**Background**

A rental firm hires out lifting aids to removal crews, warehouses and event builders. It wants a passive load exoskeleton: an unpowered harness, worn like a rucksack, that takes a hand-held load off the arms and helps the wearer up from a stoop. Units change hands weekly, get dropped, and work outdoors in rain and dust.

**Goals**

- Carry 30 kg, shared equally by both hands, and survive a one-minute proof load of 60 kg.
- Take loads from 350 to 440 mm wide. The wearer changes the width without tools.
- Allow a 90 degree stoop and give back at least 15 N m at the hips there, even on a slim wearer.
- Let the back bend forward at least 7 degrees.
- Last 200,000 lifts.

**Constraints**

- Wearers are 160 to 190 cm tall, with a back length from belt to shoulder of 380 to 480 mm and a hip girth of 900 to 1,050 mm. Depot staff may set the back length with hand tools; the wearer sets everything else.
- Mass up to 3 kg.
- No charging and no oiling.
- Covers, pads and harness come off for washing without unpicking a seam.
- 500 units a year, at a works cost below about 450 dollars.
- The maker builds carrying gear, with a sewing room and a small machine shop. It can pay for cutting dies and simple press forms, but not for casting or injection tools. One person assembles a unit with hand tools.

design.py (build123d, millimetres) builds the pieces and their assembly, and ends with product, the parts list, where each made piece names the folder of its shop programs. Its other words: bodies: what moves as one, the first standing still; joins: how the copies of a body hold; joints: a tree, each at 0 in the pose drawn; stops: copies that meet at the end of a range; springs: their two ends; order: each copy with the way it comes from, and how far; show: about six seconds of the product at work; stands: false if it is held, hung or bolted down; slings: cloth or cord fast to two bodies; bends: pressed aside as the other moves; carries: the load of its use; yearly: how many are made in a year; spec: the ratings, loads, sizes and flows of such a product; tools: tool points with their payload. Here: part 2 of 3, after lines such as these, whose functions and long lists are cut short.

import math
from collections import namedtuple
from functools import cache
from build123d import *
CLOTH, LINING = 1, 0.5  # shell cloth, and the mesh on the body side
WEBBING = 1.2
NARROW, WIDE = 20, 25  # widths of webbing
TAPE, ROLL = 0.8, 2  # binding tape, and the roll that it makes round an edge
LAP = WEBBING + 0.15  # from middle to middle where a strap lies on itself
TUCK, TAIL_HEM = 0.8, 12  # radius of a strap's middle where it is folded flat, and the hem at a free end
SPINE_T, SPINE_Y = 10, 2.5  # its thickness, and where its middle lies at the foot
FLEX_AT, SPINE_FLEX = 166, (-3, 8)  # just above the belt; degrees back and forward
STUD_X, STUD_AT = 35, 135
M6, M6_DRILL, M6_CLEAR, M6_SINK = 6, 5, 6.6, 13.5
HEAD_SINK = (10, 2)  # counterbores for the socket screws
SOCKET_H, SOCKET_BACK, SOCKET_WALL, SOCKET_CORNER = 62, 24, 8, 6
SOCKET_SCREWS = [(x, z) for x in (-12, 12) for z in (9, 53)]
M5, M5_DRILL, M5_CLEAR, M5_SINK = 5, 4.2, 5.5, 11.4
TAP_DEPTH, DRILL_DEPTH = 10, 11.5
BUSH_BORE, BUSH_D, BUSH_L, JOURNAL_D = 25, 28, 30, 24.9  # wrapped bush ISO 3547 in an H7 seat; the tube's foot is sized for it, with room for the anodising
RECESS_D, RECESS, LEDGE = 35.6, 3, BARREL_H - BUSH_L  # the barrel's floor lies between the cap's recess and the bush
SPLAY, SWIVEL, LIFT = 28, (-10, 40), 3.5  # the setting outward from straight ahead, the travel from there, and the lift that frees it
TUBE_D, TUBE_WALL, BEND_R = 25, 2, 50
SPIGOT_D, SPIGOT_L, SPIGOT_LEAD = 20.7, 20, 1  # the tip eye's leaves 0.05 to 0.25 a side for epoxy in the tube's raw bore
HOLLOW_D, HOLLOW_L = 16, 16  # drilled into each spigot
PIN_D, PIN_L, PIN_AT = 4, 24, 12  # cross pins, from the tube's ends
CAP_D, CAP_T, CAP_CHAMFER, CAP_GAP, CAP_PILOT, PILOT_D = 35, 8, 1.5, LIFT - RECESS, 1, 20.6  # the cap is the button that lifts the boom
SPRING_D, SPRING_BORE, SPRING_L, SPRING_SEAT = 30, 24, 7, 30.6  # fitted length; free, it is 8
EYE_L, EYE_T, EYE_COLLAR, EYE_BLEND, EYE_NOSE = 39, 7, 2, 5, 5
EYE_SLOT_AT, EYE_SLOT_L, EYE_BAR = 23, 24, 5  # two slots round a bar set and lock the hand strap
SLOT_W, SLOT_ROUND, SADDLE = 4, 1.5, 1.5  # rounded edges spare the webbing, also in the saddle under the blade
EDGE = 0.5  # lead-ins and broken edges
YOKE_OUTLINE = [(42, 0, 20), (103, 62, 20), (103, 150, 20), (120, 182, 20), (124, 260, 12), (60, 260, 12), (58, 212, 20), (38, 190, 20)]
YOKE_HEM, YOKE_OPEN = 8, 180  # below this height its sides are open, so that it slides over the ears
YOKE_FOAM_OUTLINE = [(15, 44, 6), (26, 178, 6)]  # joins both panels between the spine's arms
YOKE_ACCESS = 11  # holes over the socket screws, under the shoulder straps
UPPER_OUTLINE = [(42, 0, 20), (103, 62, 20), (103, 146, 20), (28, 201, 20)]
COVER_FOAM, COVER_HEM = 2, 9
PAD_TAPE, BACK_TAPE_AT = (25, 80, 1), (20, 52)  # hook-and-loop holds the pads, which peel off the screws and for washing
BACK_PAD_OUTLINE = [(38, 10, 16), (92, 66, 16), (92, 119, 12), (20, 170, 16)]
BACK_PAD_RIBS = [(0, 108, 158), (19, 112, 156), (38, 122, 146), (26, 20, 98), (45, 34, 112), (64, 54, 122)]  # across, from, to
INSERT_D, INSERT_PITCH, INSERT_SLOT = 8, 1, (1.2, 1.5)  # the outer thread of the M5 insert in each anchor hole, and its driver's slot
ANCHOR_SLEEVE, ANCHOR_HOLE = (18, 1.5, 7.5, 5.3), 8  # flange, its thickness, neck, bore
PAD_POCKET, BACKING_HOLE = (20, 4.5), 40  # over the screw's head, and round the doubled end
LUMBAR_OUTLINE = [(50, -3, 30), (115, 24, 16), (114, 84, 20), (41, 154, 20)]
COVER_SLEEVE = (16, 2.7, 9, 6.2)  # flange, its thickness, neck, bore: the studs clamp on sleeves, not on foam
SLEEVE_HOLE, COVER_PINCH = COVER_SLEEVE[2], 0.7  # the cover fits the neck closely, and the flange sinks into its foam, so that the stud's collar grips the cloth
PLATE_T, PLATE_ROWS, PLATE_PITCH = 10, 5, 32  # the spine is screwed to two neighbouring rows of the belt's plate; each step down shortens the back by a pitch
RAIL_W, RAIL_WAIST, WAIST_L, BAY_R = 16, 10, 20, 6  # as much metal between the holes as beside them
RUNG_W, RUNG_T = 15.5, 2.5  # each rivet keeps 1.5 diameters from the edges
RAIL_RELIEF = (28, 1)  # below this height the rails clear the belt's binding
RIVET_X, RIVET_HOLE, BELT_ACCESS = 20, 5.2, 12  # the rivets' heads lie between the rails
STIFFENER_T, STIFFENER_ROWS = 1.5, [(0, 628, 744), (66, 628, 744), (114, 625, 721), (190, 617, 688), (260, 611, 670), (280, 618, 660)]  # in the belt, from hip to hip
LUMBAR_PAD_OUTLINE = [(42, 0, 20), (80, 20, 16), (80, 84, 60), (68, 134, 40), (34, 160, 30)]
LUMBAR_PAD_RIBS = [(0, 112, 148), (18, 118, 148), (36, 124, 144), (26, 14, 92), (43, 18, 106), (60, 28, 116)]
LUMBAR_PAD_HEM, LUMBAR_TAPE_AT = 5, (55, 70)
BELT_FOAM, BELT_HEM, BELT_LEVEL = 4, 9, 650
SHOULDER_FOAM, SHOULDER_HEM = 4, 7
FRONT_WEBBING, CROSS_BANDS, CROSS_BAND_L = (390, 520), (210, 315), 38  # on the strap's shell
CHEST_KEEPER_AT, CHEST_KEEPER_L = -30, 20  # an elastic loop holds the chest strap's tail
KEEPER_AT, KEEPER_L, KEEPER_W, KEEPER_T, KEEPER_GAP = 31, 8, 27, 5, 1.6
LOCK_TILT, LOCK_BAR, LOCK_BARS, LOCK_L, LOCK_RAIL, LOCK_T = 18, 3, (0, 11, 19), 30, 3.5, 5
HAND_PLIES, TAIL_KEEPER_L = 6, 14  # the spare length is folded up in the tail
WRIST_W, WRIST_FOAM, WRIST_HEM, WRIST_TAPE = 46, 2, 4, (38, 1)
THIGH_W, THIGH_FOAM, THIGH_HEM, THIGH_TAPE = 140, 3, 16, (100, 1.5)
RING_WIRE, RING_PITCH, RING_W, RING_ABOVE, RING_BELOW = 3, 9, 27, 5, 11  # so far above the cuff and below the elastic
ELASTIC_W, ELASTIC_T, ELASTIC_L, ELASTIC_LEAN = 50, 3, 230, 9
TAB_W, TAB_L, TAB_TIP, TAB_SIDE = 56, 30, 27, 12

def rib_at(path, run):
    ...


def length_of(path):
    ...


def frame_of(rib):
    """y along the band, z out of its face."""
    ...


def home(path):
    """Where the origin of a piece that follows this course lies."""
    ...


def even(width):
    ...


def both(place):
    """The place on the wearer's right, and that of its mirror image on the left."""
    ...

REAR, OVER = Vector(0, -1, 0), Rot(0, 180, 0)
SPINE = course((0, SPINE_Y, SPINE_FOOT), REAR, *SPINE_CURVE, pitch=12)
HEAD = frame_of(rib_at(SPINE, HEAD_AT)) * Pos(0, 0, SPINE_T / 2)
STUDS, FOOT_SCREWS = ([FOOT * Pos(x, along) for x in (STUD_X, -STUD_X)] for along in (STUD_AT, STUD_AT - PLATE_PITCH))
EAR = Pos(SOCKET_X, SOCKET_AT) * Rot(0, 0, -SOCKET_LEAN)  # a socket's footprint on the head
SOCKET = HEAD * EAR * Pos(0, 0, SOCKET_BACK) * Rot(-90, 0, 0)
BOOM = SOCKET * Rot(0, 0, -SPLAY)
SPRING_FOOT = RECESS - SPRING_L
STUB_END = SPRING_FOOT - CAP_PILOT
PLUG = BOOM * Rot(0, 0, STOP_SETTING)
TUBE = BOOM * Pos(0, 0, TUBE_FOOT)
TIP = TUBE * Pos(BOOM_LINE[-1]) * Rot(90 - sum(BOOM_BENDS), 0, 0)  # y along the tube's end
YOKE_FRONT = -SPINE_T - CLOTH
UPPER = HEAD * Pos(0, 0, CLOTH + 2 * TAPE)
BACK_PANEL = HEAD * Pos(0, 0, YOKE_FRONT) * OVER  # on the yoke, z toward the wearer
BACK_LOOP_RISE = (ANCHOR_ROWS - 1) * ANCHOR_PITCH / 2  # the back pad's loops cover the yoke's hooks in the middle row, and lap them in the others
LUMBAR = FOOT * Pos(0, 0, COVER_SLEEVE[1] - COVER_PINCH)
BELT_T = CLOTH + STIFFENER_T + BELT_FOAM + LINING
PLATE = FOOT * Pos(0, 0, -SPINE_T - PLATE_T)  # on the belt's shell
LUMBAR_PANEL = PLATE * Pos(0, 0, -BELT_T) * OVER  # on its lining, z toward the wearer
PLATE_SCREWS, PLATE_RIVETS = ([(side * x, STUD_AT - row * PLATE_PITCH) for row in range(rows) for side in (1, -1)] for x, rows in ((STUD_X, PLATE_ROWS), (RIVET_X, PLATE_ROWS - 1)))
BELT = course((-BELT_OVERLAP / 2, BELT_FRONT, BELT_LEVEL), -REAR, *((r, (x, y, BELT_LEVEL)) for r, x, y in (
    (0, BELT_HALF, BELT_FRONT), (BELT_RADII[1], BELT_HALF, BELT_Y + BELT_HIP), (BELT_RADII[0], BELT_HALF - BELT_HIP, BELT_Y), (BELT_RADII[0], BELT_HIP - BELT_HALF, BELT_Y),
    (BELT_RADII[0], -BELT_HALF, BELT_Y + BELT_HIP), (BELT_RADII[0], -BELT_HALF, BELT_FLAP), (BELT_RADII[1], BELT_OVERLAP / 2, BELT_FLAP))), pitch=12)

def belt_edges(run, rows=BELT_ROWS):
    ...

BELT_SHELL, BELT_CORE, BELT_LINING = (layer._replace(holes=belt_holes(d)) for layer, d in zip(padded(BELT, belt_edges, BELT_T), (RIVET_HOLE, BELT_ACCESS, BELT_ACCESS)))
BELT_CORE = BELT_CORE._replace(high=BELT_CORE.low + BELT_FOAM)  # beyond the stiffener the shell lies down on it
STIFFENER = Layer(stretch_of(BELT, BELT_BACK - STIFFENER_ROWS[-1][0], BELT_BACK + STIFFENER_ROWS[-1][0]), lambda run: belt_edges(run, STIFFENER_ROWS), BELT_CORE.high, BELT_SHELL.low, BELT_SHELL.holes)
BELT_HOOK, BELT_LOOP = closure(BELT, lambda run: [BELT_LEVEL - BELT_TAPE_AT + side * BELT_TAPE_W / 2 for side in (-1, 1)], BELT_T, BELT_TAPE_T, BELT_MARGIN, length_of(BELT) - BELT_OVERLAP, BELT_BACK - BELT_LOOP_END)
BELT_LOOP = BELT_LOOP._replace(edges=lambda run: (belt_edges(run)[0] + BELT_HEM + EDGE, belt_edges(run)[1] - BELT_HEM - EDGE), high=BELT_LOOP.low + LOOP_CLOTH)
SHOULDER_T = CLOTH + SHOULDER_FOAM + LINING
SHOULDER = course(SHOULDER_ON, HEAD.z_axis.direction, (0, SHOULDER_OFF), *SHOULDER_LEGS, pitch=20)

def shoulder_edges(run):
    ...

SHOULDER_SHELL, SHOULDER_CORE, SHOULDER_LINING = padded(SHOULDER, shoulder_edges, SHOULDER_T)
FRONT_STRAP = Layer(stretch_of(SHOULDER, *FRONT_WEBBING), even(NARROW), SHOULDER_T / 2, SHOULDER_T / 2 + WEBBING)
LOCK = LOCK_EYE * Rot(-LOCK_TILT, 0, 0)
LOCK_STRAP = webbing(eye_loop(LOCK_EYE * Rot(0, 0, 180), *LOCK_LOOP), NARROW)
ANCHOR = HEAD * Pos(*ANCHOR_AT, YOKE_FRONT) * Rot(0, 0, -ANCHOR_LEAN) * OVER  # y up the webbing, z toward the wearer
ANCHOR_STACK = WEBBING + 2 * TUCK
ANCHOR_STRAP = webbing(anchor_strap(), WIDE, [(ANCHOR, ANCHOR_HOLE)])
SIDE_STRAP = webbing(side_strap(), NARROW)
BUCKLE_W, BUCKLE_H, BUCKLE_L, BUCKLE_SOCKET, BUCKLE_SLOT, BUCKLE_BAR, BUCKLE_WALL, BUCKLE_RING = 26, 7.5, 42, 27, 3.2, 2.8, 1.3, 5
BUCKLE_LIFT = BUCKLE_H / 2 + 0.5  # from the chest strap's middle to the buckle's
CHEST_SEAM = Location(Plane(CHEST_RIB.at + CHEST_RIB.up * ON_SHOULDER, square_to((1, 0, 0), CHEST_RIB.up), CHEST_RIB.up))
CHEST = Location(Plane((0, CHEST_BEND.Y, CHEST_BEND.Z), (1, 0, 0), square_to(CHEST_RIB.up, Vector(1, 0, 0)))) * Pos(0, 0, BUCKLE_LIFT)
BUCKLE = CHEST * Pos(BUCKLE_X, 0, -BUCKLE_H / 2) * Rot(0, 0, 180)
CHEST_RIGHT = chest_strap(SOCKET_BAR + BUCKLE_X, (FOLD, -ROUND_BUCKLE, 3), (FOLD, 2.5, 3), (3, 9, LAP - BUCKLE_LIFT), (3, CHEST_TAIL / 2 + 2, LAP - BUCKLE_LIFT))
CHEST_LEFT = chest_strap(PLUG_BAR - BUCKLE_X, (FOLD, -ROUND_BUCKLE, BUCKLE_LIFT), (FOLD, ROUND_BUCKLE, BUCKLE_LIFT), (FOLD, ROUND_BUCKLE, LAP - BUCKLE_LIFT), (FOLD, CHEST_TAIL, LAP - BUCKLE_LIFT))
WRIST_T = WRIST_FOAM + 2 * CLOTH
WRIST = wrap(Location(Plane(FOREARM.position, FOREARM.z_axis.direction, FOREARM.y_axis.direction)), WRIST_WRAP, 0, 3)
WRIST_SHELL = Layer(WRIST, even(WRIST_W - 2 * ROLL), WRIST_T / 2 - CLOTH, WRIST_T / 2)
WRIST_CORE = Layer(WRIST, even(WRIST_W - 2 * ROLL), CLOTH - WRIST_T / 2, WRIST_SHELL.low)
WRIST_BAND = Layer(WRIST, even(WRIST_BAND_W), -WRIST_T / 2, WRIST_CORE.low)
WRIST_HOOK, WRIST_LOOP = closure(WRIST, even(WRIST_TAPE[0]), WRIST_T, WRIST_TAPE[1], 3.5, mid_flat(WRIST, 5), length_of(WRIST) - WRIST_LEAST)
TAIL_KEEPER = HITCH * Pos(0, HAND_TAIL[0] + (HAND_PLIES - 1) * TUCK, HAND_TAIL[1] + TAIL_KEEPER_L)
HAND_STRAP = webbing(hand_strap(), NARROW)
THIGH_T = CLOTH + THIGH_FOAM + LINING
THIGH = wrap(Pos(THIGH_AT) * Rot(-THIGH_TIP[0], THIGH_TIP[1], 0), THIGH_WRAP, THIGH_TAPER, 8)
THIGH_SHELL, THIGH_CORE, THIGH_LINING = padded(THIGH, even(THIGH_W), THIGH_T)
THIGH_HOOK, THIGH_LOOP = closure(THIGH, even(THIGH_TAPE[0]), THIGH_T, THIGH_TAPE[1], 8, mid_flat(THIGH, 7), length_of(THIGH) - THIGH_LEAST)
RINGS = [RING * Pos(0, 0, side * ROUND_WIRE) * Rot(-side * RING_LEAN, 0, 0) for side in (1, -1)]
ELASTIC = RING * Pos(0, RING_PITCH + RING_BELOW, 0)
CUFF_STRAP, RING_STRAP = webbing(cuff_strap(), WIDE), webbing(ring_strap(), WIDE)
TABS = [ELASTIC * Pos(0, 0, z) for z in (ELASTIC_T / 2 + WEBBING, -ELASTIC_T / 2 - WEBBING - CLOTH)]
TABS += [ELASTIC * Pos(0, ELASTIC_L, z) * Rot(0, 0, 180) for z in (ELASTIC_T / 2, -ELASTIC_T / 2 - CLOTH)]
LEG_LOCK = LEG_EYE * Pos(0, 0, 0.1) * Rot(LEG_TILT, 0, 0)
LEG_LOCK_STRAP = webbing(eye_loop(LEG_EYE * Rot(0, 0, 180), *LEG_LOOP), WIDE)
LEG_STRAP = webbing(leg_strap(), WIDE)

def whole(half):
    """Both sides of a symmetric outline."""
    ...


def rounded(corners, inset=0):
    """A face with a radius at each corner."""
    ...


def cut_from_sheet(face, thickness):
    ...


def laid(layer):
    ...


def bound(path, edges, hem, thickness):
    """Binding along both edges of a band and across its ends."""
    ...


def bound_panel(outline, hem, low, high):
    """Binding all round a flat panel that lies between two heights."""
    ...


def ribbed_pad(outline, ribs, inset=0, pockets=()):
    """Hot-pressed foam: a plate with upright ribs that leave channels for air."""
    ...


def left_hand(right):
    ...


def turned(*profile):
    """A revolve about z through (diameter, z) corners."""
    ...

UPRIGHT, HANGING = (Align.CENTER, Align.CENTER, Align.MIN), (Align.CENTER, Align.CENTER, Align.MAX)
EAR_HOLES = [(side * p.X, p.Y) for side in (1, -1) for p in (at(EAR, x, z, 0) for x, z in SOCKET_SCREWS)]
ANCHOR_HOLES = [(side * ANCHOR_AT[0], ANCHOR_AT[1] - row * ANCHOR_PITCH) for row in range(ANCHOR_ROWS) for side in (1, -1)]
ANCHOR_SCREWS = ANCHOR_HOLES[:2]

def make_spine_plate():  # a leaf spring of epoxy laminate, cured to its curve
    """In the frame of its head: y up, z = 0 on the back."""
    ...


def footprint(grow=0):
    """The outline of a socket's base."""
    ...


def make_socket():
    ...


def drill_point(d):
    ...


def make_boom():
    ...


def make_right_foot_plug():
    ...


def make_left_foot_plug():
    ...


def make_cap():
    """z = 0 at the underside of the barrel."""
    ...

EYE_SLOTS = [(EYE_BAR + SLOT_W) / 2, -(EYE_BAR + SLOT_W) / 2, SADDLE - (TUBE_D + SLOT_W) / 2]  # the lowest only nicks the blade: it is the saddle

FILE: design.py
def make_tip_eye():
    """y along the tube, 0 at its end."""
    hollow, floor = HOLLOW_D / 2, HOLLOW_L - SPIGOT_L
    with BuildPart() as eye:
        with BuildSketch():
            Polygon((0, floor + drill_point(HOLLOW_D)), (hollow, floor), (hollow, -SPIGOT_L), (SPIGOT_D / 2 - SPIGOT_LEAD, -SPIGOT_L), (SPIGOT_D / 2, SPIGOT_LEAD - SPIGOT_L), (SPIGOT_D / 2, 0), (TUBE_D / 2, 0), (TUBE_D / 2, EYE_L), (0, EYE_L), align=None)
        revolve(axis=Axis.Y)
        fillet(eye.edges().filter_by(GeomType.CIRCLE).sort_by(Axis.Y)[-1], EYE_NOSE)
        with BuildSketch():  # a flat on each side leaves the blade
            with Locations(*[(side * (EYE_T / 2 + EYE_L / 2), EYE_COLLAR + EYE_L) for side in (1, -1)]):
                RectangleRounded(EYE_L, 2 * EYE_L, EYE_BLEND)
        extrude(amount=TUBE_D, both=True, mode=Mode.SUBTRACT)
        with BuildSketch(Plane.YZ):
            with Locations(*[(EYE_SLOT_AT, z) for z in EYE_SLOTS]):
                SlotOverall(EYE_SLOT_L, SLOT_W)
        extrude(amount=TUBE_D, both=True, mode=Mode.SUBTRACT)
        fillet([edge for edge in eye.edges(Select.NEW) if abs(edge.center().X) > 1], SLOT_ROUND)
        with Locations(Pos(0, -PIN_AT, 0) * Rot(0, 90, 0)):
            Cylinder(PIN_D / 2, TUBE_D, mode=Mode.SUBTRACT)
    return eye.part


# ---------------------------------------------------------------- yoke, covers and pads

def make_yoke_back():
    with BuildSketch() as panel:
        add(rounded(whole(YOKE_OUTLINE), ROLL))
        with Locations(*both(EAR)):
            add(footprint(0.5), mode=Mode.SUBTRACT)
    return cut_from_sheet(panel.sketch, CLOTH)


def make_yoke_foam():
    return cut_from_sheet(rounded(whole(YOKE_FOAM_OUTLINE)), SPINE_T)


def make_yoke_front():
    with BuildSketch() as panel:
        add(rounded(whole(YOKE_OUTLINE), ROLL))
        for places, d in ((EAR_HOLES, YOKE_ACCESS), (ANCHOR_HOLES, ANCHOR_HOLE)):
            with Locations(*places):
                Circle(d / 2, mode=Mode.SUBTRACT)
    return cut_from_sheet(panel.sketch, CLOTH)


def make_yoke_binding():
    """It joins both panels round the ears and the neck; lower down, each has a rim of its own."""
    with BuildPart() as binding:
        add(bound_panel(YOKE_OUTLINE, YOKE_HEM, YOKE_FRONT, CLOTH))
        Box(300, 2 * YOKE_OPEN, SPINE_T, align=HANGING, mode=Mode.SUBTRACT)
    return binding.part


def make_upper_cover():
    return cut_from_sheet(rounded(whole(UPPER_OUTLINE), ROLL), CLOTH)


def make_upper_cover_foam():
    return cut_from_sheet(rounded(whole(UPPER_OUTLINE), ROLL), COVER_FOAM)


def make_upper_cover_binding():
    return bound_panel(UPPER_OUTLINE, COVER_HEM, 0, COVER_FOAM + CLOTH)


def studded(face, thickness):
    with BuildPart() as panel:
        extrude(face, amount=thickness)
        with Locations((STUD_X, STUD_AT), (-STUD_X, STUD_AT)):
            Cylinder(SLEEVE_HOLE / 2, thickness, align=UPRIGHT, mode=Mode.SUBTRACT)
    return panel.part


def make_lumbar_cover():
    return studded(rounded(whole(LUMBAR_OUTLINE), ROLL), CLOTH)


def make_lumbar_cover_foam():
    return studded(rounded(whole(LUMBAR_OUTLINE), ROLL), COVER_FOAM)


def make_lumbar_cover_binding():
    return bound_panel(LUMBAR_OUTLINE, COVER_HEM, 0, COVER_FOAM + CLOTH)


COVER_NECK, ANCHOR_NECK = COVER_FOAM + CLOTH - COVER_PINCH, ANCHOR_STACK + CLOTH


def sleeve(sizes, length):
    """Its neck goes through the soft layers, so that the screw clamps metal."""
    flange, thick, neck, bore = sizes
    return turned((bore, 0), (flange, 0), (flange, thick), (neck, thick), (neck, thick + length), (bore, thick + length))


def make_cover_sleeve():
    return sleeve(COVER_SLEEVE, COVER_NECK)


def make_anchor_sleeve():
    return sleeve(ANCHOR_SLEEVE, ANCHOR_NECK)


def make_back_pad_backing():
    with BuildSketch() as backing:
        add(rounded(whole(BACK_PAD_OUTLINE)))
        with Locations(*ANCHOR_SCREWS):
            Circle(BACKING_HOLE / 2, mode=Mode.SUBTRACT)
    return cut_from_sheet(backing.sketch, CLOTH)


def make_back_pad():
    return ribbed_pad(BACK_PAD_OUTLINE, BACK_PAD_RIBS, pockets=ANCHOR_SCREWS)


def make_lumbar_pad_backing():
    return cut_from_sheet(rounded(whole(LUMBAR_PAD_OUTLINE), ROLL), CLOTH)


def make_lumbar_pad_binding():
    return bound_panel(LUMBAR_PAD_OUTLINE, LUMBAR_PAD_HEM, 0, CLOTH)


def make_lumbar_pad():
    return ribbed_pad(LUMBAR_PAD_OUTLINE, LUMBAR_PAD_RIBS, LUMBAR_PAD_HEM)


def patch(width, length, thickness):
    with BuildPart() as piece:
        Box(width, length, thickness, align=UPRIGHT)
    return piece.part


def make_pad_hook_tape():
    return patch(*PAD_TAPE)


def make_pad_loop_tape():
    return patch(*PAD_TAPE)


# ---------------------------------------------------------------- belt, harness, straps and cuffs

RAIL_L = (PLATE_ROWS - 1) * PLATE_PITCH + RAIL_W
RAIL_TOP = STUD_AT + RAIL_W / 2
BAY_W, BAY_H, BAYS = 2 * STUD_X - RAIL_WAIST, PLATE_PITCH - RUNG_W, [STUD_AT - (row + 0.5) * PLATE_PITCH for row in range(PLATE_ROWS - 1)]


def ladder():
    """The belt plate's outline: a bay between each two rows, and a notch beside it in each rail. The lowest bay is open."""
    with BuildSketch(mode=Mode.PRIVATE) as sketch:
        with Locations(*[(side * STUD_X, RAIL_TOP - RAIL_L / 2) for side in (1, -1)]):
            SlotOverall(RAIL_L, RAIL_W, rotation=90)
        with Locations((0, RAIL_TOP)):
            Rectangle(2 * STUD_X, RAIL_TOP - BAYS[-1], align=(Align.CENTER, Align.MAX))
        with Locations(*[(0, along) for along in BAYS]):
            RectangleRounded(BAY_W, BAY_H, BAY_R, mode=Mode.SUBTRACT)
        with Locations(*[(side * 2 * STUD_X, along) for side in (1, -1) for along in BAYS]):
            RectangleRounded(BAY_W, WAIST_L, BAY_R, mode=Mode.SUBTRACT)
    return sketch.sketch_local.face()


def make_belt_plate():
    """A ladder: its deep, tapped rails carry the spine's bending on down the belt, and its thin rungs are riveted to the belt."""
    with BuildPart() as plate:
        extrude(ladder(), amount=PLATE_T, dir=(0, 0, 1))
        with Locations((0, BAYS[-1], RUNG_T)):
            Box(2 * STUD_X - RAIL_W, RAIL_L, PLATE_T, align=(Align.CENTER, Align.MIN, Align.MIN), mode=Mode.SUBTRACT)
        with Locations((0, RAIL_RELIEF[0], 0)):
            Box(4 * STUD_X, RAIL_L, RAIL_RELIEF[1], align=(Align.CENTER, Align.MAX, Align.MIN), mode=Mode.SUBTRACT)
        for places, d in ((PLATE_SCREWS, M6), (PLATE_RIVETS, RIVET_HOLE)):
            with Locations(*places):
                Hole(d / 2)
    return plate.part


def make_belt_stiffener():
    return laid(STIFFENER)


def make_belt_shell():
    return laid(BELT_SHELL)


def make_belt_core():
    return laid(BELT_CORE)


def make_belt_lining():
    return laid(BELT_LINING)


def make_belt_binding():
    return bound(BELT, belt_edges, BELT_HEM, BELT_T)


def make_belt_loop_tape():
    return laid(BELT_LOOP)


def make_belt_hook_tape():
    return laid(BELT_HOOK)


@cache
def make_right_shoulder_shell():
    return laid(SHOULDER_SHELL)


def make_left_shoulder_shell():
    return left_hand(make_right_shoulder_shell())


@cache
def make_right_shoulder_core():
    return laid(SHOULDER_CORE)


def make_left_shoulder_core():
    return left_hand(make_right_shoulder_core())


@cache
def make_right_shoulder_lining():
    return laid(SHOULDER_LINING)


def make_left_shoulder_lining():
    return left_hand(make_right_shoulder_lining())


@cache
def make_right_shoulder_binding():
    return bound(SHOULDER, shoulder_edges, SHOULDER_HEM, SHOULDER_T)


def make_left_shoulder_binding():
    return left_hand(make_right_shoulder_binding())


def make_anchor_strap():
    return laid(ANCHOR_STRAP)


def make_right_front_webbing():
    return laid(FRONT_STRAP)


def make_left_front_webbing():
    return left_hand(make_right_front_webbing())


def make_cross_band():
    return patch(CROSS_BAND_L, NARROW, WEBBING)


def make_lock_strap():
    return laid(LOCK_STRAP)


@cache
def make_right_side_strap():
    return laid(SIDE_STRAP)


def make_left_side_strap():
    return left_hand(make_right_side_strap())


def make_right_chest_strap():
    return laid(CHEST_RIGHT)


def make_left_chest_strap():
    return left_hand(laid(CHEST_LEFT))


@cache
def make_right_hand_strap():
    return laid(HAND_STRAP)


def make_left_hand_strap():
    return left_hand(make_right_hand_strap())


def make_wrist_shell():
    return laid(WRIST_SHELL)


def make_wrist_band():
    return laid(WRIST_BAND)


def make_wrist_core():
    return laid(WRIST_CORE)


def make_wrist_binding():
    return bound(WRIST, even(WRIST_W), WRIST_HEM, WRIST_T)


def make_wrist_loop_tape():
    return laid(WRIST_LOOP)


def make_wrist_hook_tape():
    return laid(WRIST_HOOK)


def make_leg_lock_strap():
    return laid(LEG_LOCK_STRAP)


@cache
def make_right_leg_strap():
    return laid(LEG_STRAP)


def make_left_leg_strap():
    return left_hand(make_right_leg_strap())


def make_elastic_band():
    """Its corners are turned in under the tabs."""
    half, tip = ELASTIC_W / 2, TAB_TIP / 2 - 1
    end = [(tip, 1, 1), (half, TAB_L - TAB_SIDE, 3)]
    return cut_from_sheet(rounded(whole(end + [(x, ELASTIC_L - y, r) for x, y, r in reversed(end)])), ELASTIC_T)


def make_end_tab():
    return cut_from_sheet(rounded(whole([(TAB_TIP / 2, 0, 4), (TAB_W / 2, TAB_L - TAB_SIDE, 6), (TAB_W / 2 - 1, TAB_L, 3)])), CLOTH)


def make_ring_strap():
    return laid(RING_STRAP)


def make_cuff_strap():
    return laid(CUFF_STRAP)


@cache
def make_right_thigh_shell():
    return laid(THIGH_SHELL)


def make_left_thigh_shell():
    return left_hand(make_right_thigh_shell())


@cache
def make_right_thigh_core():
    return laid(THIGH_CORE)


def make_left_thigh_core():
    return left_hand(make_right_thigh_core())


@cache
def make_right_thigh_lining():
    return laid(THIGH_LINING)


def make_left_thigh_lining():
    return left_hand(make_right_thigh_lining())


@cache
def make_right_thigh_binding():
    return bound(THIGH, even(THIGH_W), THIGH_HEM, THIGH_T)


def make_left_thigh_binding():
    return left_hand(make_right_thigh_binding())


@cache
def make_right_thigh_loop_tape():
    return laid(THIGH_LOOP)


def make_left_thigh_loop_tape():
    return left_hand(make_right_thigh_loop_tape())


@cache
def make_right_thigh_hook_tape():
    return laid(THIGH_HOOK)


def make_left_thigh_hook_tape():
    return left_hand(make_right_thigh_hook_tape())


# ---------------------------------------------------------------- bought parts

def hexagon_socket(top, across, depth):
    with BuildPart() as key:
        with BuildSketch(Plane.XY.offset(top)):
            RegularPolygon(across / 2, 6, major_radius=False)
        extrude(amount=-depth)
    return key.part


def button_screw(length):
    """ISO 7380 M5."""
    with BuildPart() as screw:
        with BuildSketch(Plane.XZ):
            with BuildLine():
                Polyline((1.9, 2.75), (0, 2.75), (0, -length), (1.9, -length), (M5 / 2, 0.6 - length), (M5 / 2, 0), (4.75, 0), (4.75, 0.4))
                RadiusArc((4.75, 0.4), (1.9, 2.75), -5)
            make_face()
        revolve(axis=Axis.Z)
        add(hexagon_socket(2.75, 3, 2), mode=Mode.SUBTRACT)
    return screw.part


def make_socket_screw():
    return button_screw(16)


def make_harness_screw():
    return button_screw(12)


def make_anchor_insert():
    """Threaded inside and outside, hanging from its slotted end at z = 0."""
    with BuildPart() as insert:
        Cylinder(INSERT_D / 2, SPINE_T, align=HANGING)
        chamfer(insert.edges().filter_by(GeomType.CIRCLE), EDGE)
        Hole(M5 / 2)
        Box(INSERT_D, *INSERT_SLOT, align=HANGING, mode=Mode.SUBTRACT)
    return insert.part


def countersunk_screw(d, length, key, key_depth):
    """ISO 10642."""
    with BuildPart() as screw:
        add(turned((0, 0), (2.24 * d, 0), (d, -0.62 * d), (d, 0.1 * d - length), (0.8 * d, -length), (0, -length)))
        add(hexagon_socket(0, key, key_depth), mode=Mode.SUBTRACT)
    return screw.part


def make_cap_screw():
    return countersunk_screw(M5, 12, 3, 2.2)


def make_foot_screw():
    return countersunk_screw(M6, 20, 4, 2.5)

RIVET_GRIP = RUNG_T + CLOTH + STIFFENER_T


def make_rivet():
    """5 mm, as set, hanging from z = 0."""
    with BuildPart() as rivet:
        with BuildSketch(Plane.XZ):
            with BuildLine():
                Polyline((4.35, 0), (2.5, 0), (2.5, -RIVET_GRIP), (4.35, -RIVET_GRIP))
                RadiusArc((4.35, -RIVET_GRIP), (0, -RIVET_GRIP - 3), 4.65)
                Line((0, -RIVET_GRIP - 3), (0, 3))
                RadiusArc((0, 3), (4.35, 0), 4.65)
            make_face()
        revolve(axis=Axis.Z)
    return rivet.part


def make_bush():
    """Steel strip, lined with bronze and PTFE, with its joint at +x, where no load comes."""
    lead = 0.35
    with BuildPart() as bush:
        add(turned((BUSH_BORE + 2 * lead, 0), (BUSH_D - 2 * lead, 0), (BUSH_D, 1), (BUSH_D, BUSH_L - 1), (BUSH_D - 2 * lead, BUSH_L), (BUSH_BORE + 2 * lead, BUSH_L), (BUSH_BORE, BUSH_L - lead), (BUSH_BORE, lead)))
        with Locations((BUSH_D / 2, 0, 0)):
            Box(BUSH_D / 2, 0.3, BUSH_L, align=UPRIGHT, mode=Mode.SUBTRACT)
    return bush.part


def make_stud():
    """ISO 7380-2 M6 x 25: a button head with a collar."""
    with BuildPart() as stud:
        with BuildSketch(Plane.XZ):
            with BuildLine():
                Polyline((2.5, 3.3), (0, 3.3), (0, -25), (2.3, -25), (M6 / 2, -24.3), (M6 / 2, 0), (6.8, 0), (6.8, 0.8), (6.4, 1.2), (5, 1.2))
                RadiusArc((5, 1.2), (2.5, 3.3), -5.6)
            make_face()
        revolve(axis=Axis.Z)
        add(hexagon_socket(3.3, 4, 2.5), mode=Mode.SUBTRACT)
    return stud.part


def make_cross_pin():
    """ISO 8752, hanging from z = 0."""
    wall = PIN_D / 5
    with BuildPart() as pin:
        with Locations((0, 0, -PIN_L / 2)):
            Cylinder(PIN_D / 2, PIN_L)
            chamfer(pin.edges().filter_by(GeomType.CIRCLE), wall, wall / 2)
            Cylinder(PIN_D / 2 - wall, PIN_L, mode=Mode.SUBTRACT)
        with Locations((0, -PIN_D / 2, -PIN_L / 2)):
            Box(PIN_D / 8, PIN_D, PIN_L, mode=Mode.SUBTRACT)
    return pin.part


def make_wave_spring():
    return turned((SPRING_BORE, 0), (SPRING_D, 0), (SPRING_D, SPRING_L), (SPRING_BORE, SPRING_L))


def ladder_lock(width):
    """For webbing of that width; the sewn bar lies on the x axis."""
    with BuildPart() as lock:
        with BuildSketch():
            with Locations((0, LOCK_L / 2 - 3)):
                RectangleRounded(width + 2 * LOCK_RAIL, LOCK_L, 3)
                Rectangle(width + 1.5, LOCK_L, mode=Mode.SUBTRACT)
        extrude(amount=LOCK_T / 2, both=True)
        with BuildSketch(Plane.YZ):
            with Locations(*[(y, 0) for y in LOCK_BARS[:2]]):
                Circle(LOCK_BAR / 2)
            with Locations((LOCK_BARS[2] + 3, 0.5)):  # the lip that pinches the tail, with its thumb tab
                SlotOverall(9, LOCK_BAR, rotation=8)
        extrude(amount=width / 2 + 1, both=True)
    return lock.part


def make_ladder_lock():
    return ladder_lock(NARROW)


def make_leg_lock():
    return ladder_lock(WIDE)


def make_strap_keeper():
    """A flat loop for 20 mm webbing, which runs along x."""
    with BuildPart() as keeper:
        with BuildSketch(Plane.YZ):
            RectangleRounded(KEEPER_W, KEEPER_T, KEEPER_T / 2 - 0.5)
            RectangleRounded(NARROW + 2, KEEPER_GAP, 0.5, mode=Mode.SUBTRACT)
        extrude(amount=KEEPER_L / 2, both=True)
    return keeper.part


def elastic_keeper(pack, length):
    """A loop round plies of 20 mm webbing, which run along z."""
    with BuildPart() as keeper:
        with BuildSketch():
            RectangleRounded(NARROW + 1 + 2 * TAPE, pack + 2 * TAPE, 0.5 + TAPE)
            RectangleRounded(NARROW + 1, pack, 0.5, mode=Mode.SUBTRACT)
        extrude(amount=length / 2, both=True)
    return keeper.part


def make_tail_keeper():
    return elastic_keeper((HAND_PLIES - 1) * 2 * TUCK + WEBBING, TAIL_KEEPER_L)


def make_chest_keeper():
    return elastic_keeper(LAP + WEBBING, CHEST_KEEPER_L)


def make_leg_ring():
    """Rectangular wire ring for 25 mm webbing; its lower bar lies on the x axis."""
    with BuildPart() as ring:
        with BuildSketch():
            with Locations((0, RING_PITCH / 2)):
                RectangleRounded(RING_W + 2 * RING_WIRE, RING_PITCH + RING_WIRE, RING_WIRE + 0.8)
                RectangleRounded(RING_W, RING_PITCH - RING_WIRE, 0.8, mode=Mode.SUBTRACT)
        extrude(amount=RING_WIRE / 2, both=True)
        fillet(ring.edges().filter_by(Axis.Z, reverse=True).filter_by(lambda e: abs(e.center().Z) > 1), RING_WIRE / 2 - 0.05)
    return ring.part


BUCKLE_DEEP = BUCKLE_SOCKET - 1.6 * BUCKLE_BAR - BUCKLE_SLOT  # the pocket for the prongs


def make_buckle_socket():
    prong = BUCKLE_DEEP - BUCKLE_RING
    with BuildPart() as socket:
        with BuildSketch():
            with Locations((-BUCKLE_SOCKET / 2, 0)):
                RectangleRounded(BUCKLE_SOCKET, BUCKLE_W, 0.1 * BUCKLE_W)
            with Locations(*[(-BUCKLE_RING - 0.45 * prong, side * BUCKLE_W * 0.62) for side in (1, -1)]):  # bays where fingers reach the prongs
                Ellipse(0.42 * prong, 0.27 * BUCKLE_W, mode=Mode.SUBTRACT)
        extrude(amount=BUCKLE_H)
        with BuildSketch(Plane.XZ):
            Polygon((0, 0), (0, BUCKLE_H), (-BUCKLE_DEEP * 0.7, BUCKLE_H), (-BUCKLE_SOCKET, 0.72 * BUCKLE_H), (-BUCKLE_SOCKET, 0.28 * BUCKLE_H), (-BUCKLE_DEEP * 0.7, 0), align=None)
        extrude(amount=BUCKLE_W, both=True, mode=Mode.INTERSECT)
        fillet(socket.faces().sort_by(Axis.Z)[-1].edges() + socket.faces().sort_by(Axis.Z)[0].edges(), 0.06 * BUCKLE_H)
        with Locations((-BUCKLE_DEEP / 2, 0, BUCKLE_H / 2)):
            Box(BUCKLE_DEEP, 0.84 * BUCKLE_W, BUCKLE_H - 2 * BUCKLE_WALL, mode=Mode.SUBTRACT)
        with Locations((-BUCKLE_RING - 0.43 * prong, 0, BUCKLE_H / 2)):
            Box(0.86 * prong, BUCKLE_W + 1, BUCKLE_H - 2 * BUCKLE_WALL, mode=Mode.SUBTRACT)
        with Locations((-BUCKLE_SOCKET + BUCKLE_BAR + BUCKLE_SLOT / 2, 0)):
            Box(BUCKLE_SLOT, NARROW + 1, 3 * BUCKLE_H, mode=Mode.SUBTRACT)
    return socket.part


def make_buckle_plug():
    tip, base, arm, thick = BUCKLE_DEEP - 1, BUCKLE_L - BUCKLE_SOCKET, 0.42 * BUCKLE_W - 0.2, 0.09 * BUCKLE_W
    catch, waist = -BUCKLE_RING - 0.2, -(BUCKLE_RING + BUCKLE_DEEP - 1) / 2
    with BuildPart() as plug:
        with BuildSketch(Plane.XY.offset(BUCKLE_WALL + 0.2)):
            for side in (-1, 1):  # prongs, each with a shoulder behind the socket's mouth
                with BuildLine():
                    Polyline((1, side * (arm - thick)), (1, side * arm), (catch, side * arm), (catch, side * BUCKLE_W / 2))
                    Spline((catch, side * BUCKLE_W / 2), (waist, side * 0.47 * BUCKLE_W), (-tip, side * 0.24 * BUCKLE_W))
                    Polyline((-tip, side * 0.24 * BUCKLE_W), (-tip, side * 0.17 * BUCKLE_W), (waist, side * (arm - thick)), (1, side * (arm - thick)))
                make_face()
            with Locations((1 - tip * 0.42, 0)):
                Rectangle(tip * 0.84, 0.12 * BUCKLE_W)
        extrude(amount=BUCKLE_H - 2 * BUCKLE_WALL - 0.4)
        with BuildSketch(Plane.XZ):
            Polygon((0.1, 0), (0.1, BUCKLE_H), (0.2 * base, BUCKLE_H), (base, 0.7 * BUCKLE_H), (base, 0.3 * BUCKLE_H), (0.2 * base, 0), align=None)
        extrude(amount=BUCKLE_W / 2, both=True)
        fillet(plug.edges().group_by(Axis.X)[-1].filter_by(Axis.Z), 0.1 * BUCKLE_W)
        with Locations(*[(base - BUCKLE_BAR - BUCKLE_SLOT / 2 - k * (BUCKLE_BAR + BUCKLE_SLOT), 0) for k in (0, 1)]):
            Box(BUCKLE_SLOT, NARROW + 1, 3 * BUCKLE_H, mode=Mode.SUBTRACT)
    return plug.part


# ---------------------------------------------------------------- assembly

def pair(place, piece):
    """Copy 1 on the wearer's right, copy 2 on the left."""
    return [side * piece for side in both(place)]


def copies(places, piece):
    """All on the right, then all on the left."""
    return [both(place)[side] * piece for side in (0, 1) for place in places]


def left(place):
    return both(place)[1]


if __name__ == "__main__":
    cover_sleeve, stud, foot_screw, rivet, hook_tape, loop_tape = make_cover_sleeve(), make_stud(), make_foot_screw(), make_rivet(), make_pad_hook_tape(), make_pad_loop_tape()
    anchor_insert = make_anchor_insert()
    hook_places, loop_places = ([*both(BACK_PANEL * Pos(*BACK_TAPE_AT) * Pos(0, rise)), *both(LUMBAR_PANEL * Pos(*LUMBAR_TAPE_AT))] for rise in (0, BACK_LOOP_RISE))
    anchor_top = ANCHOR * Pos(0, 0, ANCHOR_STACK + ANCHOR_SLEEVE[1])
    back_pad, lumbar_pad = (panel * Pos(0, 0, 2 * PAD_TAPE[2]) for panel in (BACK_PANEL, LUMBAR_PANEL))
    assembly = Compound(children=[
        HEAD * make_spine_plate(),  # Spine plate-1
        *[HEAD * Pos(x, y) * anchor_insert for x, y in ANCHOR_HOLES],  # Anchor insert
        *pair(SOCKET, make_socket()),  # Socket
        *copies([HEAD * EAR * Pos(x, y, HEAD_SINK[1] - SPINE_T) * OVER for x, y in SOCKET_SCREWS], make_socket_screw()),  # Socket screw
        *pair(BOOM * Pos(0, 0, LEDGE), make_bush()),  # Bush
        *pair(TUBE, make_boom()),  # Boom
        PLUG * make_right_foot_plug(),  # Right foot plug-1
        left(PLUG) * make_left_foot_plug(),  # Left foot plug-1
        *copies([place * Rot(0, 90, 0) for place in (TUBE * Pos(PIN_L / 2, 0, PIN_AT), TIP * Pos(PIN_L / 2, -PIN_AT, 0))], make_cross_pin()),  # Cross pin
        *pair(TIP, make_tip_eye()),  # Tip eye
        *pair(BOOM * Pos(0, 0, SPRING_FOOT), make_wave_spring()),  # Wave spring
        *pair(BOOM, make_cap()),  # Cap
        *pair(BOOM * Pos(0, 0, 0.1 - CAP_GAP - CAP_T) * OVER, make_cap_screw()),  # Cap screw
        HEAD * make_yoke_back(),  # Yoke back-1
        HEAD * Pos(0, 0, YOKE_FRONT + CLOTH) * make_yoke_foam(),  # Yoke foam-1
        HEAD * Pos(0, 0, YOKE_FRONT) * make_yoke_front(),  # Yoke front-1
        HEAD * make_yoke_binding(),  # Yoke binding-1
        UPPER * make_upper_cover_foam(),  # Upper cover foam-1
        UPPER * Pos(0, 0, COVER_FOAM) * make_upper_cover(),  # Upper cover-1
        UPPER * make_upper_cover_binding(),  # Upper cover binding-1
        *[place * hook_tape for place in hook_places],  # Pad hook tape
        *[place * Pos(0, 0, PAD_TAPE[2]) * loop_tape for place in loop_places],  # Pad loop tape
        back_pad * make_back_pad_backing(),  # Back pad backing-1
        back_pad * Pos(0, 0, CLOTH) * make_back_pad(),  # Back pad-1
        LUMBAR * make_lumbar_cover_foam(),  # Lumbar cover foam-1
        LUMBAR * Pos(0, 0, COVER_FOAM) * make_lumbar_cover(),  # Lumbar cover-1
        LUMBAR * make_lumbar_cover_binding(),  # Lumbar cover binding-1
        *[place * cover_sleeve for place in STUDS],  # Cover sleeve
        *[place * Pos(0, 0, COVER_SLEEVE[1] + COVER_NECK) * stud for place in STUDS],  # Stud
        *[place * foot_screw for place in FOOT_SCREWS],  # Foot screw
        *pair(anchor_top, make_harness_screw()),  # Harness screw
        *pair(anchor_top * OVER, make_anchor_sleeve()),  # Anchor sleeve
        lumbar_pad * make_lumbar_pad_backing(),  # Lumbar pad backing-1
        lumbar_pad * make_lumbar_pad_binding(),  # Lumbar pad binding-1
        lumbar_pad * Pos(0, 0, CLOTH) * make_lumbar_pad(),  # Lumbar pad-1
        PLATE * make_belt_plate(),  # Belt plate-1
        *[PLATE * Pos(x, y, RUNG_T) * rivet for x, y in PLATE_RIVETS],  # Rivet
        home(STIFFENER.path) * make_belt_stiffener(),  # Belt stiffener-1
        home(BELT) * make_belt_shell(),  # Belt shell-1
        home(BELT) * make_belt_core(),  # Belt core-1
        home(BELT) * make_belt_lining(),  # Belt lining-1
        home(BELT) * make_belt_binding(),  # Belt binding-1
        home(BELT_LOOP.path) * make_belt_loop_tape(),  # Belt loop tape-1
        home(BELT_HOOK.path) * make_belt_hook_tape(),  # Belt hook tape-1
        home(SHOULDER) * make_right_shoulder_shell(),  # Right shoulder shell-1
        home(SHOULDER) * make_right_shoulder_core(),  # Right shoulder core-1
        home(SHOULDER) * make_right_shoulder_lining(),  # Right shoulder lining-1
        home(SHOULDER) * make_right_shoulder_binding(),  # Right shoulder binding-1
        left(home(SHOULDER)) * make_left_shoulder_shell(),  # Left shoulder shell-1
        left(home(SHOULDER)) * make_left_shoulder_core(),  # Left shoulder core-1
        left(home(SHOULDER)) * make_left_shoulder_lining(),  # Left shoulder lining-1
        left(home(SHOULDER)) * make_left_shoulder_binding(),  # Left shoulder binding-1
        *pair(home(ANCHOR_STRAP.path), make_anchor_strap()),  # Anchor strap
        home(FRONT_STRAP.path) * make_right_front_webbing(),  # Right front webbing-1
        left(home(FRONT_STRAP.path)) * make_left_front_webbing(),  # Left front webbing-1
        *copies([frame_of(rib_at(SHOULDER, run)) * Pos(0, 0, SHOULDER_T / 2) for run in CROSS_BANDS], make_cross_band()),  # Cross band
        *pair(home(LOCK_STRAP.path), make_lock_strap()),  # Lock strap
        *pair(LOCK, make_ladder_lock()),  # Ladder lock
        home(SIDE_STRAP.path) * make_right_side_strap(),  # Right side strap-1
        left(home(SIDE_STRAP.path)) * make_left_side_strap(),  # Left side strap-1
        home(CHEST_RIGHT.path) * make_right_chest_strap(),  # Right chest strap-1
        left(home(CHEST_LEFT.path)) * make_left_chest_strap(),  # Left chest strap-1
        *pair(CHEST_SEAM * Pos(-KEEPER_AT, 0, 0), make_strap_keeper()),  # Strap keeper
        CHEST * Pos(CHEST_KEEPER_AT, 0, LAP / 2 - BUCKLE_LIFT) * Rot(0, 90, 90) * make_chest_keeper(),  # Chest keeper-1
        BUCKLE * make_buckle_socket(),  # Buckle socket-1
        BUCKLE * make_buckle_plug(),  # Buckle plug-1
        home(HAND_STRAP.path) * make_right_hand_strap(),  # Right hand strap-1
        left(home(HAND_STRAP.path)) * make_left_hand_strap(),  # Left hand strap-1
        *pair(TAIL_KEEPER, make_tail_keeper()),  # Tail keeper
        *pair(home(WRIST), make_wrist_shell()),  # Wrist shell
        *pair(home(WRIST), make_wrist_band()),  # Wrist band
        *pair(home(WRIST), make_wrist_core()),  # Wrist core
        *pair(home(WRIST), make_wrist_binding()),  # Wrist binding
        *pair(home(WRIST_LOOP.path), make_wrist_loop_tape()),  # Wrist loop tape
        *pair(home(WRIST_HOOK.path), make_wrist_hook_tape()),  # Wrist hook tape
        *pair(home(LEG_LOCK_STRAP.path), make_leg_lock_strap()),  # Leg lock strap
        *pair(LEG_LOCK, make_leg_lock()),  # Leg lock
        home(LEG_STRAP.path) * make_right_leg_strap(),  # Right leg strap-1
        left(home(LEG_STRAP.path)) * make_left_leg_strap(),  # Left leg strap-1
        *pair(ELASTIC * Pos(0, 0, -ELASTIC_T / 2), make_elastic_band()),  # Elastic band
        *copies(TABS, make_end_tab()),  # End tab
        *pair(home(RING_STRAP.path), make_ring_strap()),  # Ring strap
        *copies(RINGS, make_leg_ring()),  # Leg ring
        *pair(home(CUFF_STRAP.path), make_cuff_strap()),  # Cuff strap
        home(THIGH) * make_right_thigh_shell(),  # Right thigh shell-1
        home(THIGH) * make_right_thigh_core(),  # Right thigh core-1
        home(THIGH) * make_right_thigh_lining(),  # Right thigh lining-1
        home(THIGH) * make_right_thigh_binding(),  # Right thigh binding-1
        left(home(THIGH)) * make_left_thigh_shell(),  # Left thigh shell-1
        left(home(THIGH)) * make_left_thigh_core(),  # Left thigh core-1
        left(home(THIGH)) * make_left_thigh_lining(),  # Left thigh lining-1
        left(home(THIGH)) * make_left_thigh_binding(),  # Left thigh binding-1
        home(THIGH_LOOP.path) * make_right_thigh_loop_tape(),  # Right thigh loop tape-1
        home(THIGH_HOOK.path) * make_right_thigh_hook_tape(),  # Right thigh hook tape-1
        left(home(THIGH_LOOP.path)) * make_left_thigh_loop_tape(),  # Left thigh loop tape-1
        left(home(THIGH_HOOK.path)) * make_left_thigh_hook_tape(),  # Left thigh hook tape-1
    ])


# ---------------------------------------------------------------- product

CAMO, GREY, MESH, BLACK = "#8f9280 fabric", "#777a6e fabric", "#63655b fabric", "black anodised"
SIDES = (("right", "Right", 1), ("left", "Left", 2))
PAYLOAD = 30  # kg, for both hands
WEB, THIN_WEB, HOOKS, LOOPS, PAIR, STRETCH = "polyester webbing", "thin polyester webbing", "sew-on hook tape", "printed sew-on loop tape", "sew-on hook-and-loop pair", "high-stretch latex elastic, 220 %, 125 N at 170 %,"
GRAMS_A_M2 = {WEB: 840, THIN_WEB: 630, HOOKS: 300, LOOPS: 260, PAIR: 280, STRETCH: 1700}


def made(name, material, finish):
    return {name: {"folder": name.lower().replace(" ", "_"), "material": material, "finish": finish}}


def handed(name, material, finish):
    return made(f"Right {name}", material, finish) | made(f"Left {name}", material, finish)


def binding_tape(width, grams):
    return {"bought": f"polyester binding tape {width} mm, from the roll", "material": "fabric", "finish": GREY, "grams": grams}


def from_roll(kind, width, length):
    """Woven goods are bought by the metre, with their selvedges, and hot-cut to length."""
    return {"bought": f"{kind} {width} mm, {length:.0f} long, from the roll", "material": "fabric", "finish": CAMO if kind == LOOPS else GREY, "grams": round(GRAMS_A_M2[kind] * width * length / 1e6, 1)}


def strip(layer, kind=WEB):
    right, left_ = layer.edges(0)
    return from_roll(kind, round(left_ - right), length_of(layer.path))


def strips(name, layer, kind=WEB):
    return {f"{Side} {name}": strip(layer, kind) for _, Side, _ in SIDES}


def xyz(v):
    return [round(c, 3) for c in v]


pieces = {
    **made("Spine plate", "G10 laminate", "#1e1e1f paint"),
    **made("Socket", "aluminium 6061-T6", BLACK),
    **made("Boom", "aluminium 6061-T6", BLACK),
    **handed("foot plug", "aluminium 6061-T6", BLACK),
    **made("Cap", "aluminium 6061-T6", BLACK),
    **made("Tip eye", "aluminium 6061-T6", BLACK),
    **made("Yoke back", "fabric", GREY),
    **made("Yoke foam", "foam", "dark grey foam"),
    **made("Yoke front", "fabric", MESH),
    **made("Upper cover", "fabric", CAMO),
    **made("Upper cover foam", "foam", "dark grey foam"),
    **made("Back pad backing", "fabric", MESH),
    **made("Back pad", "foam", "black foam"),
    **made("Lumbar cover", "fabric", CAMO),
    **made("Lumbar cover foam", "foam", "dark grey foam"),
    **made("Cover sleeve", "aluminium 6061-T6", BLACK),
    **made("Anchor sleeve", "aluminium 6061-T6", BLACK),
    **made("Lumbar pad backing", "fabric", MESH),
    **made("Lumbar pad", "foam", "black foam"),
    **made("Belt plate", "aluminium 7075-T6", BLACK),
    **made("Belt stiffener", "PP", "black plastic"),
    **made("Belt shell", "fabric", CAMO),
    **made("Belt core", "foam", "dark grey foam"),
    **made("Belt lining", "fabric", MESH),
    **made("Belt loop tape", "fabric", CAMO),  # cut from loop cloth, as it follows the belt's edges
    **handed("shoulder shell", "fabric", CAMO),
    **handed("shoulder core", "foam", "dark grey foam"),
    **handed("shoulder lining", "fabric", MESH),
    **made("Wrist shell", "fabric", CAMO),
    **made("Wrist core", "foam", "#45463f foam"),
    **made("End tab", "fabric", CAMO),
    **handed("thigh shell", "fabric", CAMO),
    **handed("thigh core", "foam", "dark grey foam"),
    **handed("thigh lining", "fabric", MESH),
    **strips("hand strap", HAND_STRAP),
    **strips("side strap", SIDE_STRAP),
    **strips("leg strap", LEG_STRAP),
    **strips("front webbing", FRONT_STRAP),
    "Right chest strap": strip(CHEST_RIGHT),
    "Left chest strap": strip(CHEST_LEFT),
    "Anchor strap": strip(ANCHOR_STRAP),  # its hole is hot-pierced through both plies
    "Lock strap": strip(LOCK_STRAP),
    "Leg lock strap": strip(LEG_LOCK_STRAP),
    "Ring strap": strip(RING_STRAP),
    "Cuff strap": strip(CUFF_STRAP),
    "Cross band": from_roll(WEB, NARROW, CROSS_BAND_L),
    "Wrist band": strip(WRIST_BAND, THIN_WEB),
    "Elastic band": from_roll(STRETCH, ELASTIC_W, ELASTIC_L),  # covered latex threads: its 170 between the tabs give 374 of travel
    "Belt hook tape": strip(BELT_HOOK, HOOKS),
    "Wrist loop tape": strip(WRIST_LOOP, LOOPS),
    "Wrist hook tape": strip(WRIST_HOOK, HOOKS),
    **strips("thigh loop tape", THIGH_LOOP, LOOPS),
    **strips("thigh hook tape", THIGH_HOOK, HOOKS),
    "Pad hook tape": from_roll(PAIR, *PAD_TAPE[:2]),
    "Pad loop tape": from_roll(PAIR, *PAD_TAPE[:2]),
    "Yoke binding": binding_tape(32, 16),
    "Lumbar pad binding": binding_tape(15, 4),
    "Upper cover binding": binding_tape(22, 6),
    "Lumbar cover binding": binding_tape(22, 6),
    "Belt binding": binding_tape(25, 37),
    "Right shoulder binding": binding_tape(20, 12),
    "Left shoulder binding": binding_tape(20, 12),
    "Wrist binding": binding_tape(15, 5),
    "Right thigh binding": binding_tape(38, 31),
    "Left thigh binding": binding_tape(38, 31),
    "Socket screw": {"bought": "ISO7380 M5x16", "finish": "stainless steel"},
    "Harness screw": {"bought": "ISO7380 M5x12", "finish": "stainless steel"},
    "Anchor insert": {"bought": "slotted threaded insert M5, outside M8 x 1, 10 long, stainless", "material": "stainless steel 303", "finish": "stainless steel", "grams": 2.1,
                      "threads": [{"male": male, "d": d, "pitch": pitch, "from": [0, 0, 0], "to": [0, 0, -SPINE_T]} for male, d, pitch in ((True, INSERT_D, INSERT_PITCH), (False, M5, 0.8))]},
    "Cap screw": {"bought": "ISO10642 M5x12", "finish": "blackened steel"},
    "Rivet": {"bought": f"RIVET 5x{RIVET_GRIP:g}", "material": "aluminium 5052-H32", "finish": "aluminium"},
    "Bush": {"bought": "wrapped composite bush 25 x 28 x 30", "material": "mild steel strip with sintered bronze and PTFE lining", "finish": "tin-plated steel", "grams": 28.1},
    "Foot screw": {"bought": "ISO10642 M6x20", "finish": "stainless steel"},
    "Stud": {"bought": "button head screw with collar ISO 7380-2 M6 x 25, stainless, blackened", "material": "stainless steel 304", "finish": "blackened steel", "grams": 6.8,
             "threads": [{"male": True, "d": M6, "pitch": 1, "from": [0, 0, 0], "to": [0, 0, -25]}]},
    "Cross pin": {"bought": "slotted spring pin ISO 8752 4 x 24, heavy duty, 11.24 kN", "material": "spring steel", "finish": "blackened steel", "grams": 1.4},
    "Wave spring": {"bought": "crest-to-crest wave spring 30 x 24, free length 8, 11 N/mm, stainless", "material": "stainless spring steel 301", "finish": "stainless steel", "grams": 2.2},
    "Ladder lock": {"bought": "ladder lock 20 mm, acetal", "material": "acetal (POM)", "finish": "#55574e plastic", "grams": 2.2},
    "Leg lock": {"bought": "ladder lock 25 mm, acetal", "material": "acetal (POM)", "finish": "#55574e plastic", "grams": 3.2},
    "Tail keeper": {"bought": "elastic keeper loop for 20 mm webbing", "material": "fabric", "finish": GREY, "grams": 0.7},
    "Chest keeper": {"bought": "elastic keeper loop for 20 mm webbing, 20 wide", "material": "fabric", "finish": GREY, "grams": 0.7},
    "Strap keeper": {"bought": "strap keeper 20 mm, acetal, black", "material": "acetal (POM)", "finish": "black plastic", "grams": 1},
    "Leg ring": {"bought": "rectangular ring 25 mm, welded, drawn stainless wire 3", "material": "stainless steel 304", "finish": "#55574e paint", "grams": 4.1},
    "Buckle socket": {"bought": "side-release buckle 20 mm, acetal, black", "material": "acetal (POM)", "finish": "black plastic", "grams": 2.1},
    "Buckle plug": {"bought": "side-release buckle 20 mm, acetal, black", "material": "acetal (POM)", "finish": "black plastic", "grams": 1.9},
}
pieces["Socket"]["threads"] = [{"male": False, "d": M5, "pitch": 0.8, "from": [x, SOCKET_BACK, z], "to": [x, SOCKET_BACK - TAP_DEPTH, z]} for x, z in SOCKET_SCREWS]
pieces["Spine plate"]["threads"] = [{"male": False, "d": INSERT_D, "pitch": INSERT_PITCH, "from": [x, y, -SPINE_T], "to": [x, y, 0]} for x, y in ANCHOR_HOLES]
pieces["Belt plate"]["threads"] = [{"male": False, "d": M6, "pitch": 1, "from": [x, y, PLATE_T], "to": [x, y, RAIL_RELIEF[1] * (y < RAIL_RELIEF[0])]} for x, y in PLATE_SCREWS]
for name in ("Right foot plug", "Left foot plug"):
    pieces[name]["threads"] = [{"male": False, "d": M5, "pitch": 0.8, "from": [0, 0, STUB_END], "to": [0, 0, STUB_END + TAP_DEPTH]}]


def of_side(n, *names):
    return [f"{name}-{n}" for name in names]


def named(side, *names):
    return [f"{side} {name}-1" for name in names]


def per_side(name, n, count):
    return [f"{name}-{(n - 1) * count + k + 1}" for k in range(count)]


def sewn(*chain):
    return [[a, b, "sew"] for a, b in zip(chain, chain[1:])]


def tied(strap, *fittings):
    return [[strap, fitting, "tie"] for fitting in fittings]


def put(names, way, travel):
    return {"put": [names] if isinstance(names, str) else names, "from": xyz(way), "travel": travel}


def first(name):
    return {"put": [name]}


def aside(group, way, travel, base, *steps):
    """A group that is built on the bench and then brought on."""
    return [{"group": group, "steps": [first(base), *steps]}, put(f"@{group}", way, travel)]


def in_place(name, how):
    return {"put": [name], "in_place": how}

def pose(seconds, spine, hips, swing, sway):
    return {"move": {"spine": spine, **{f"{side} {joint}": angle for side, _, n in SIDES for joint, angle in (("hip", hips[n - 1]), ("swing.lean", -swing), ("swing.tilt", sway * (2 * n - 3)))}}, "seconds": seconds}


def set_booms(angle):
    """Press the caps, turn both booms outward, and let them drop into the next teeth."""
    return [{"move": {f"{side} swivel.{move}": value * (2 * n - 3 if move == "turn" else 1) for side, _, n in SIDES}, "seconds": seconds}
            for move, value, seconds in (("slide", LIFT, 0.25), ("turn", angle, 0.7), ("slide", 0, 0.25))]


BACKWARD, UP = HEAD.z_axis.direction, (0, 0, 1)
yoke, upper_cover = of_side(1, "Yoke back", "Yoke foam", "Yoke front", "Yoke binding"), of_side(1, "Upper cover foam", "Upper cover", "Upper cover binding")
belt, lumbar_cover = of_side(1, "Belt lining", "Belt core", "Belt stiffener", "Belt shell", "Belt binding"), of_side(1, "Lumbar cover foam", "Lumbar cover", "Lumbar cover binding")
back_tapes, lumbar_tapes, back_loops, lumbar_loops = (per_side(name, k, 2) for name in ("Pad hook tape", "Pad loop tape") for k in (1, 2))
studs, foot_screws, anchor_screws = (per_side(name, 1, 2) for name in ("Stud", "Foot screw", "Harness screw"))
rivets, inserts = per_side("Rivet", 1, len(PLATE_RIVETS)), per_side("Anchor insert", 1, len(ANCHOR_HOLES))
bodies = {"hips": [], "torso": ["Spine plate-1", *inserts, *yoke, *upper_cover, *back_tapes, *back_loops, *anchor_screws, "Back pad backing-1", "Back pad-1", "Buckle socket-1", "Buckle plug-1", "Chest keeper-1"]}
joins = [[yoke[1], yoke[0], "glue"], [yoke[1], yoke[2], "glue"], ["Back pad-1", "Back pad backing-1", "glue"], ["Lumbar pad-1", "Lumbar pad backing-1", "glue"],
         *sewn(yoke[0], yoke[3], yoke[2]), *sewn(*upper_cover, yoke[3]), *sewn(*lumbar_cover), *sewn(*belt), *sewn(belt[0], belt[4]), *sewn("Lumbar pad backing-1", "Lumbar pad binding-1"),
         *sewn(back_tapes[0], yoke[2], back_tapes[1]), *sewn(lumbar_tapes[0], belt[0], lumbar_tapes[1]), *sewn("Belt hook tape-1", belt[0]), *sewn("Belt loop tape-1", belt[3]),
         *sewn(back_loops[0], "Back pad backing-1", back_loops[1]), *sewn(lumbar_loops[0], "Lumbar pad backing-1", lumbar_loops[1]),  # before the foam is glued on
         *([screw, "Belt plate-1", "glue"] for screw in studs + foot_screws),  # medium thread locker, renewed when the back's length is set
         *([insert, "Spine plate-1", "glue"] for insert in inserts),  # screwed in with epoxy
         *tied("Left chest strap-1", "Chest keeper-1"), ["Buckle plug-1", "Buckle socket-1", "snap"]]
joints = [{"name": "spine", "type": "hinge", "on": "hips", "moves": "torso", "at": xyz(rib_at(SPINE, FLEX_AT).at), "axis": [-1, 0, 0], "range": SPINE_FLEX, "flexes": "Spine plate-1"}]  # the plate bends over its whole length, and twists a little
stops, springs, slings, bends, carries, tools = [], [], [], [], [], []
sockets, booms, legs, shoulders, hands = [], [], [], [], []
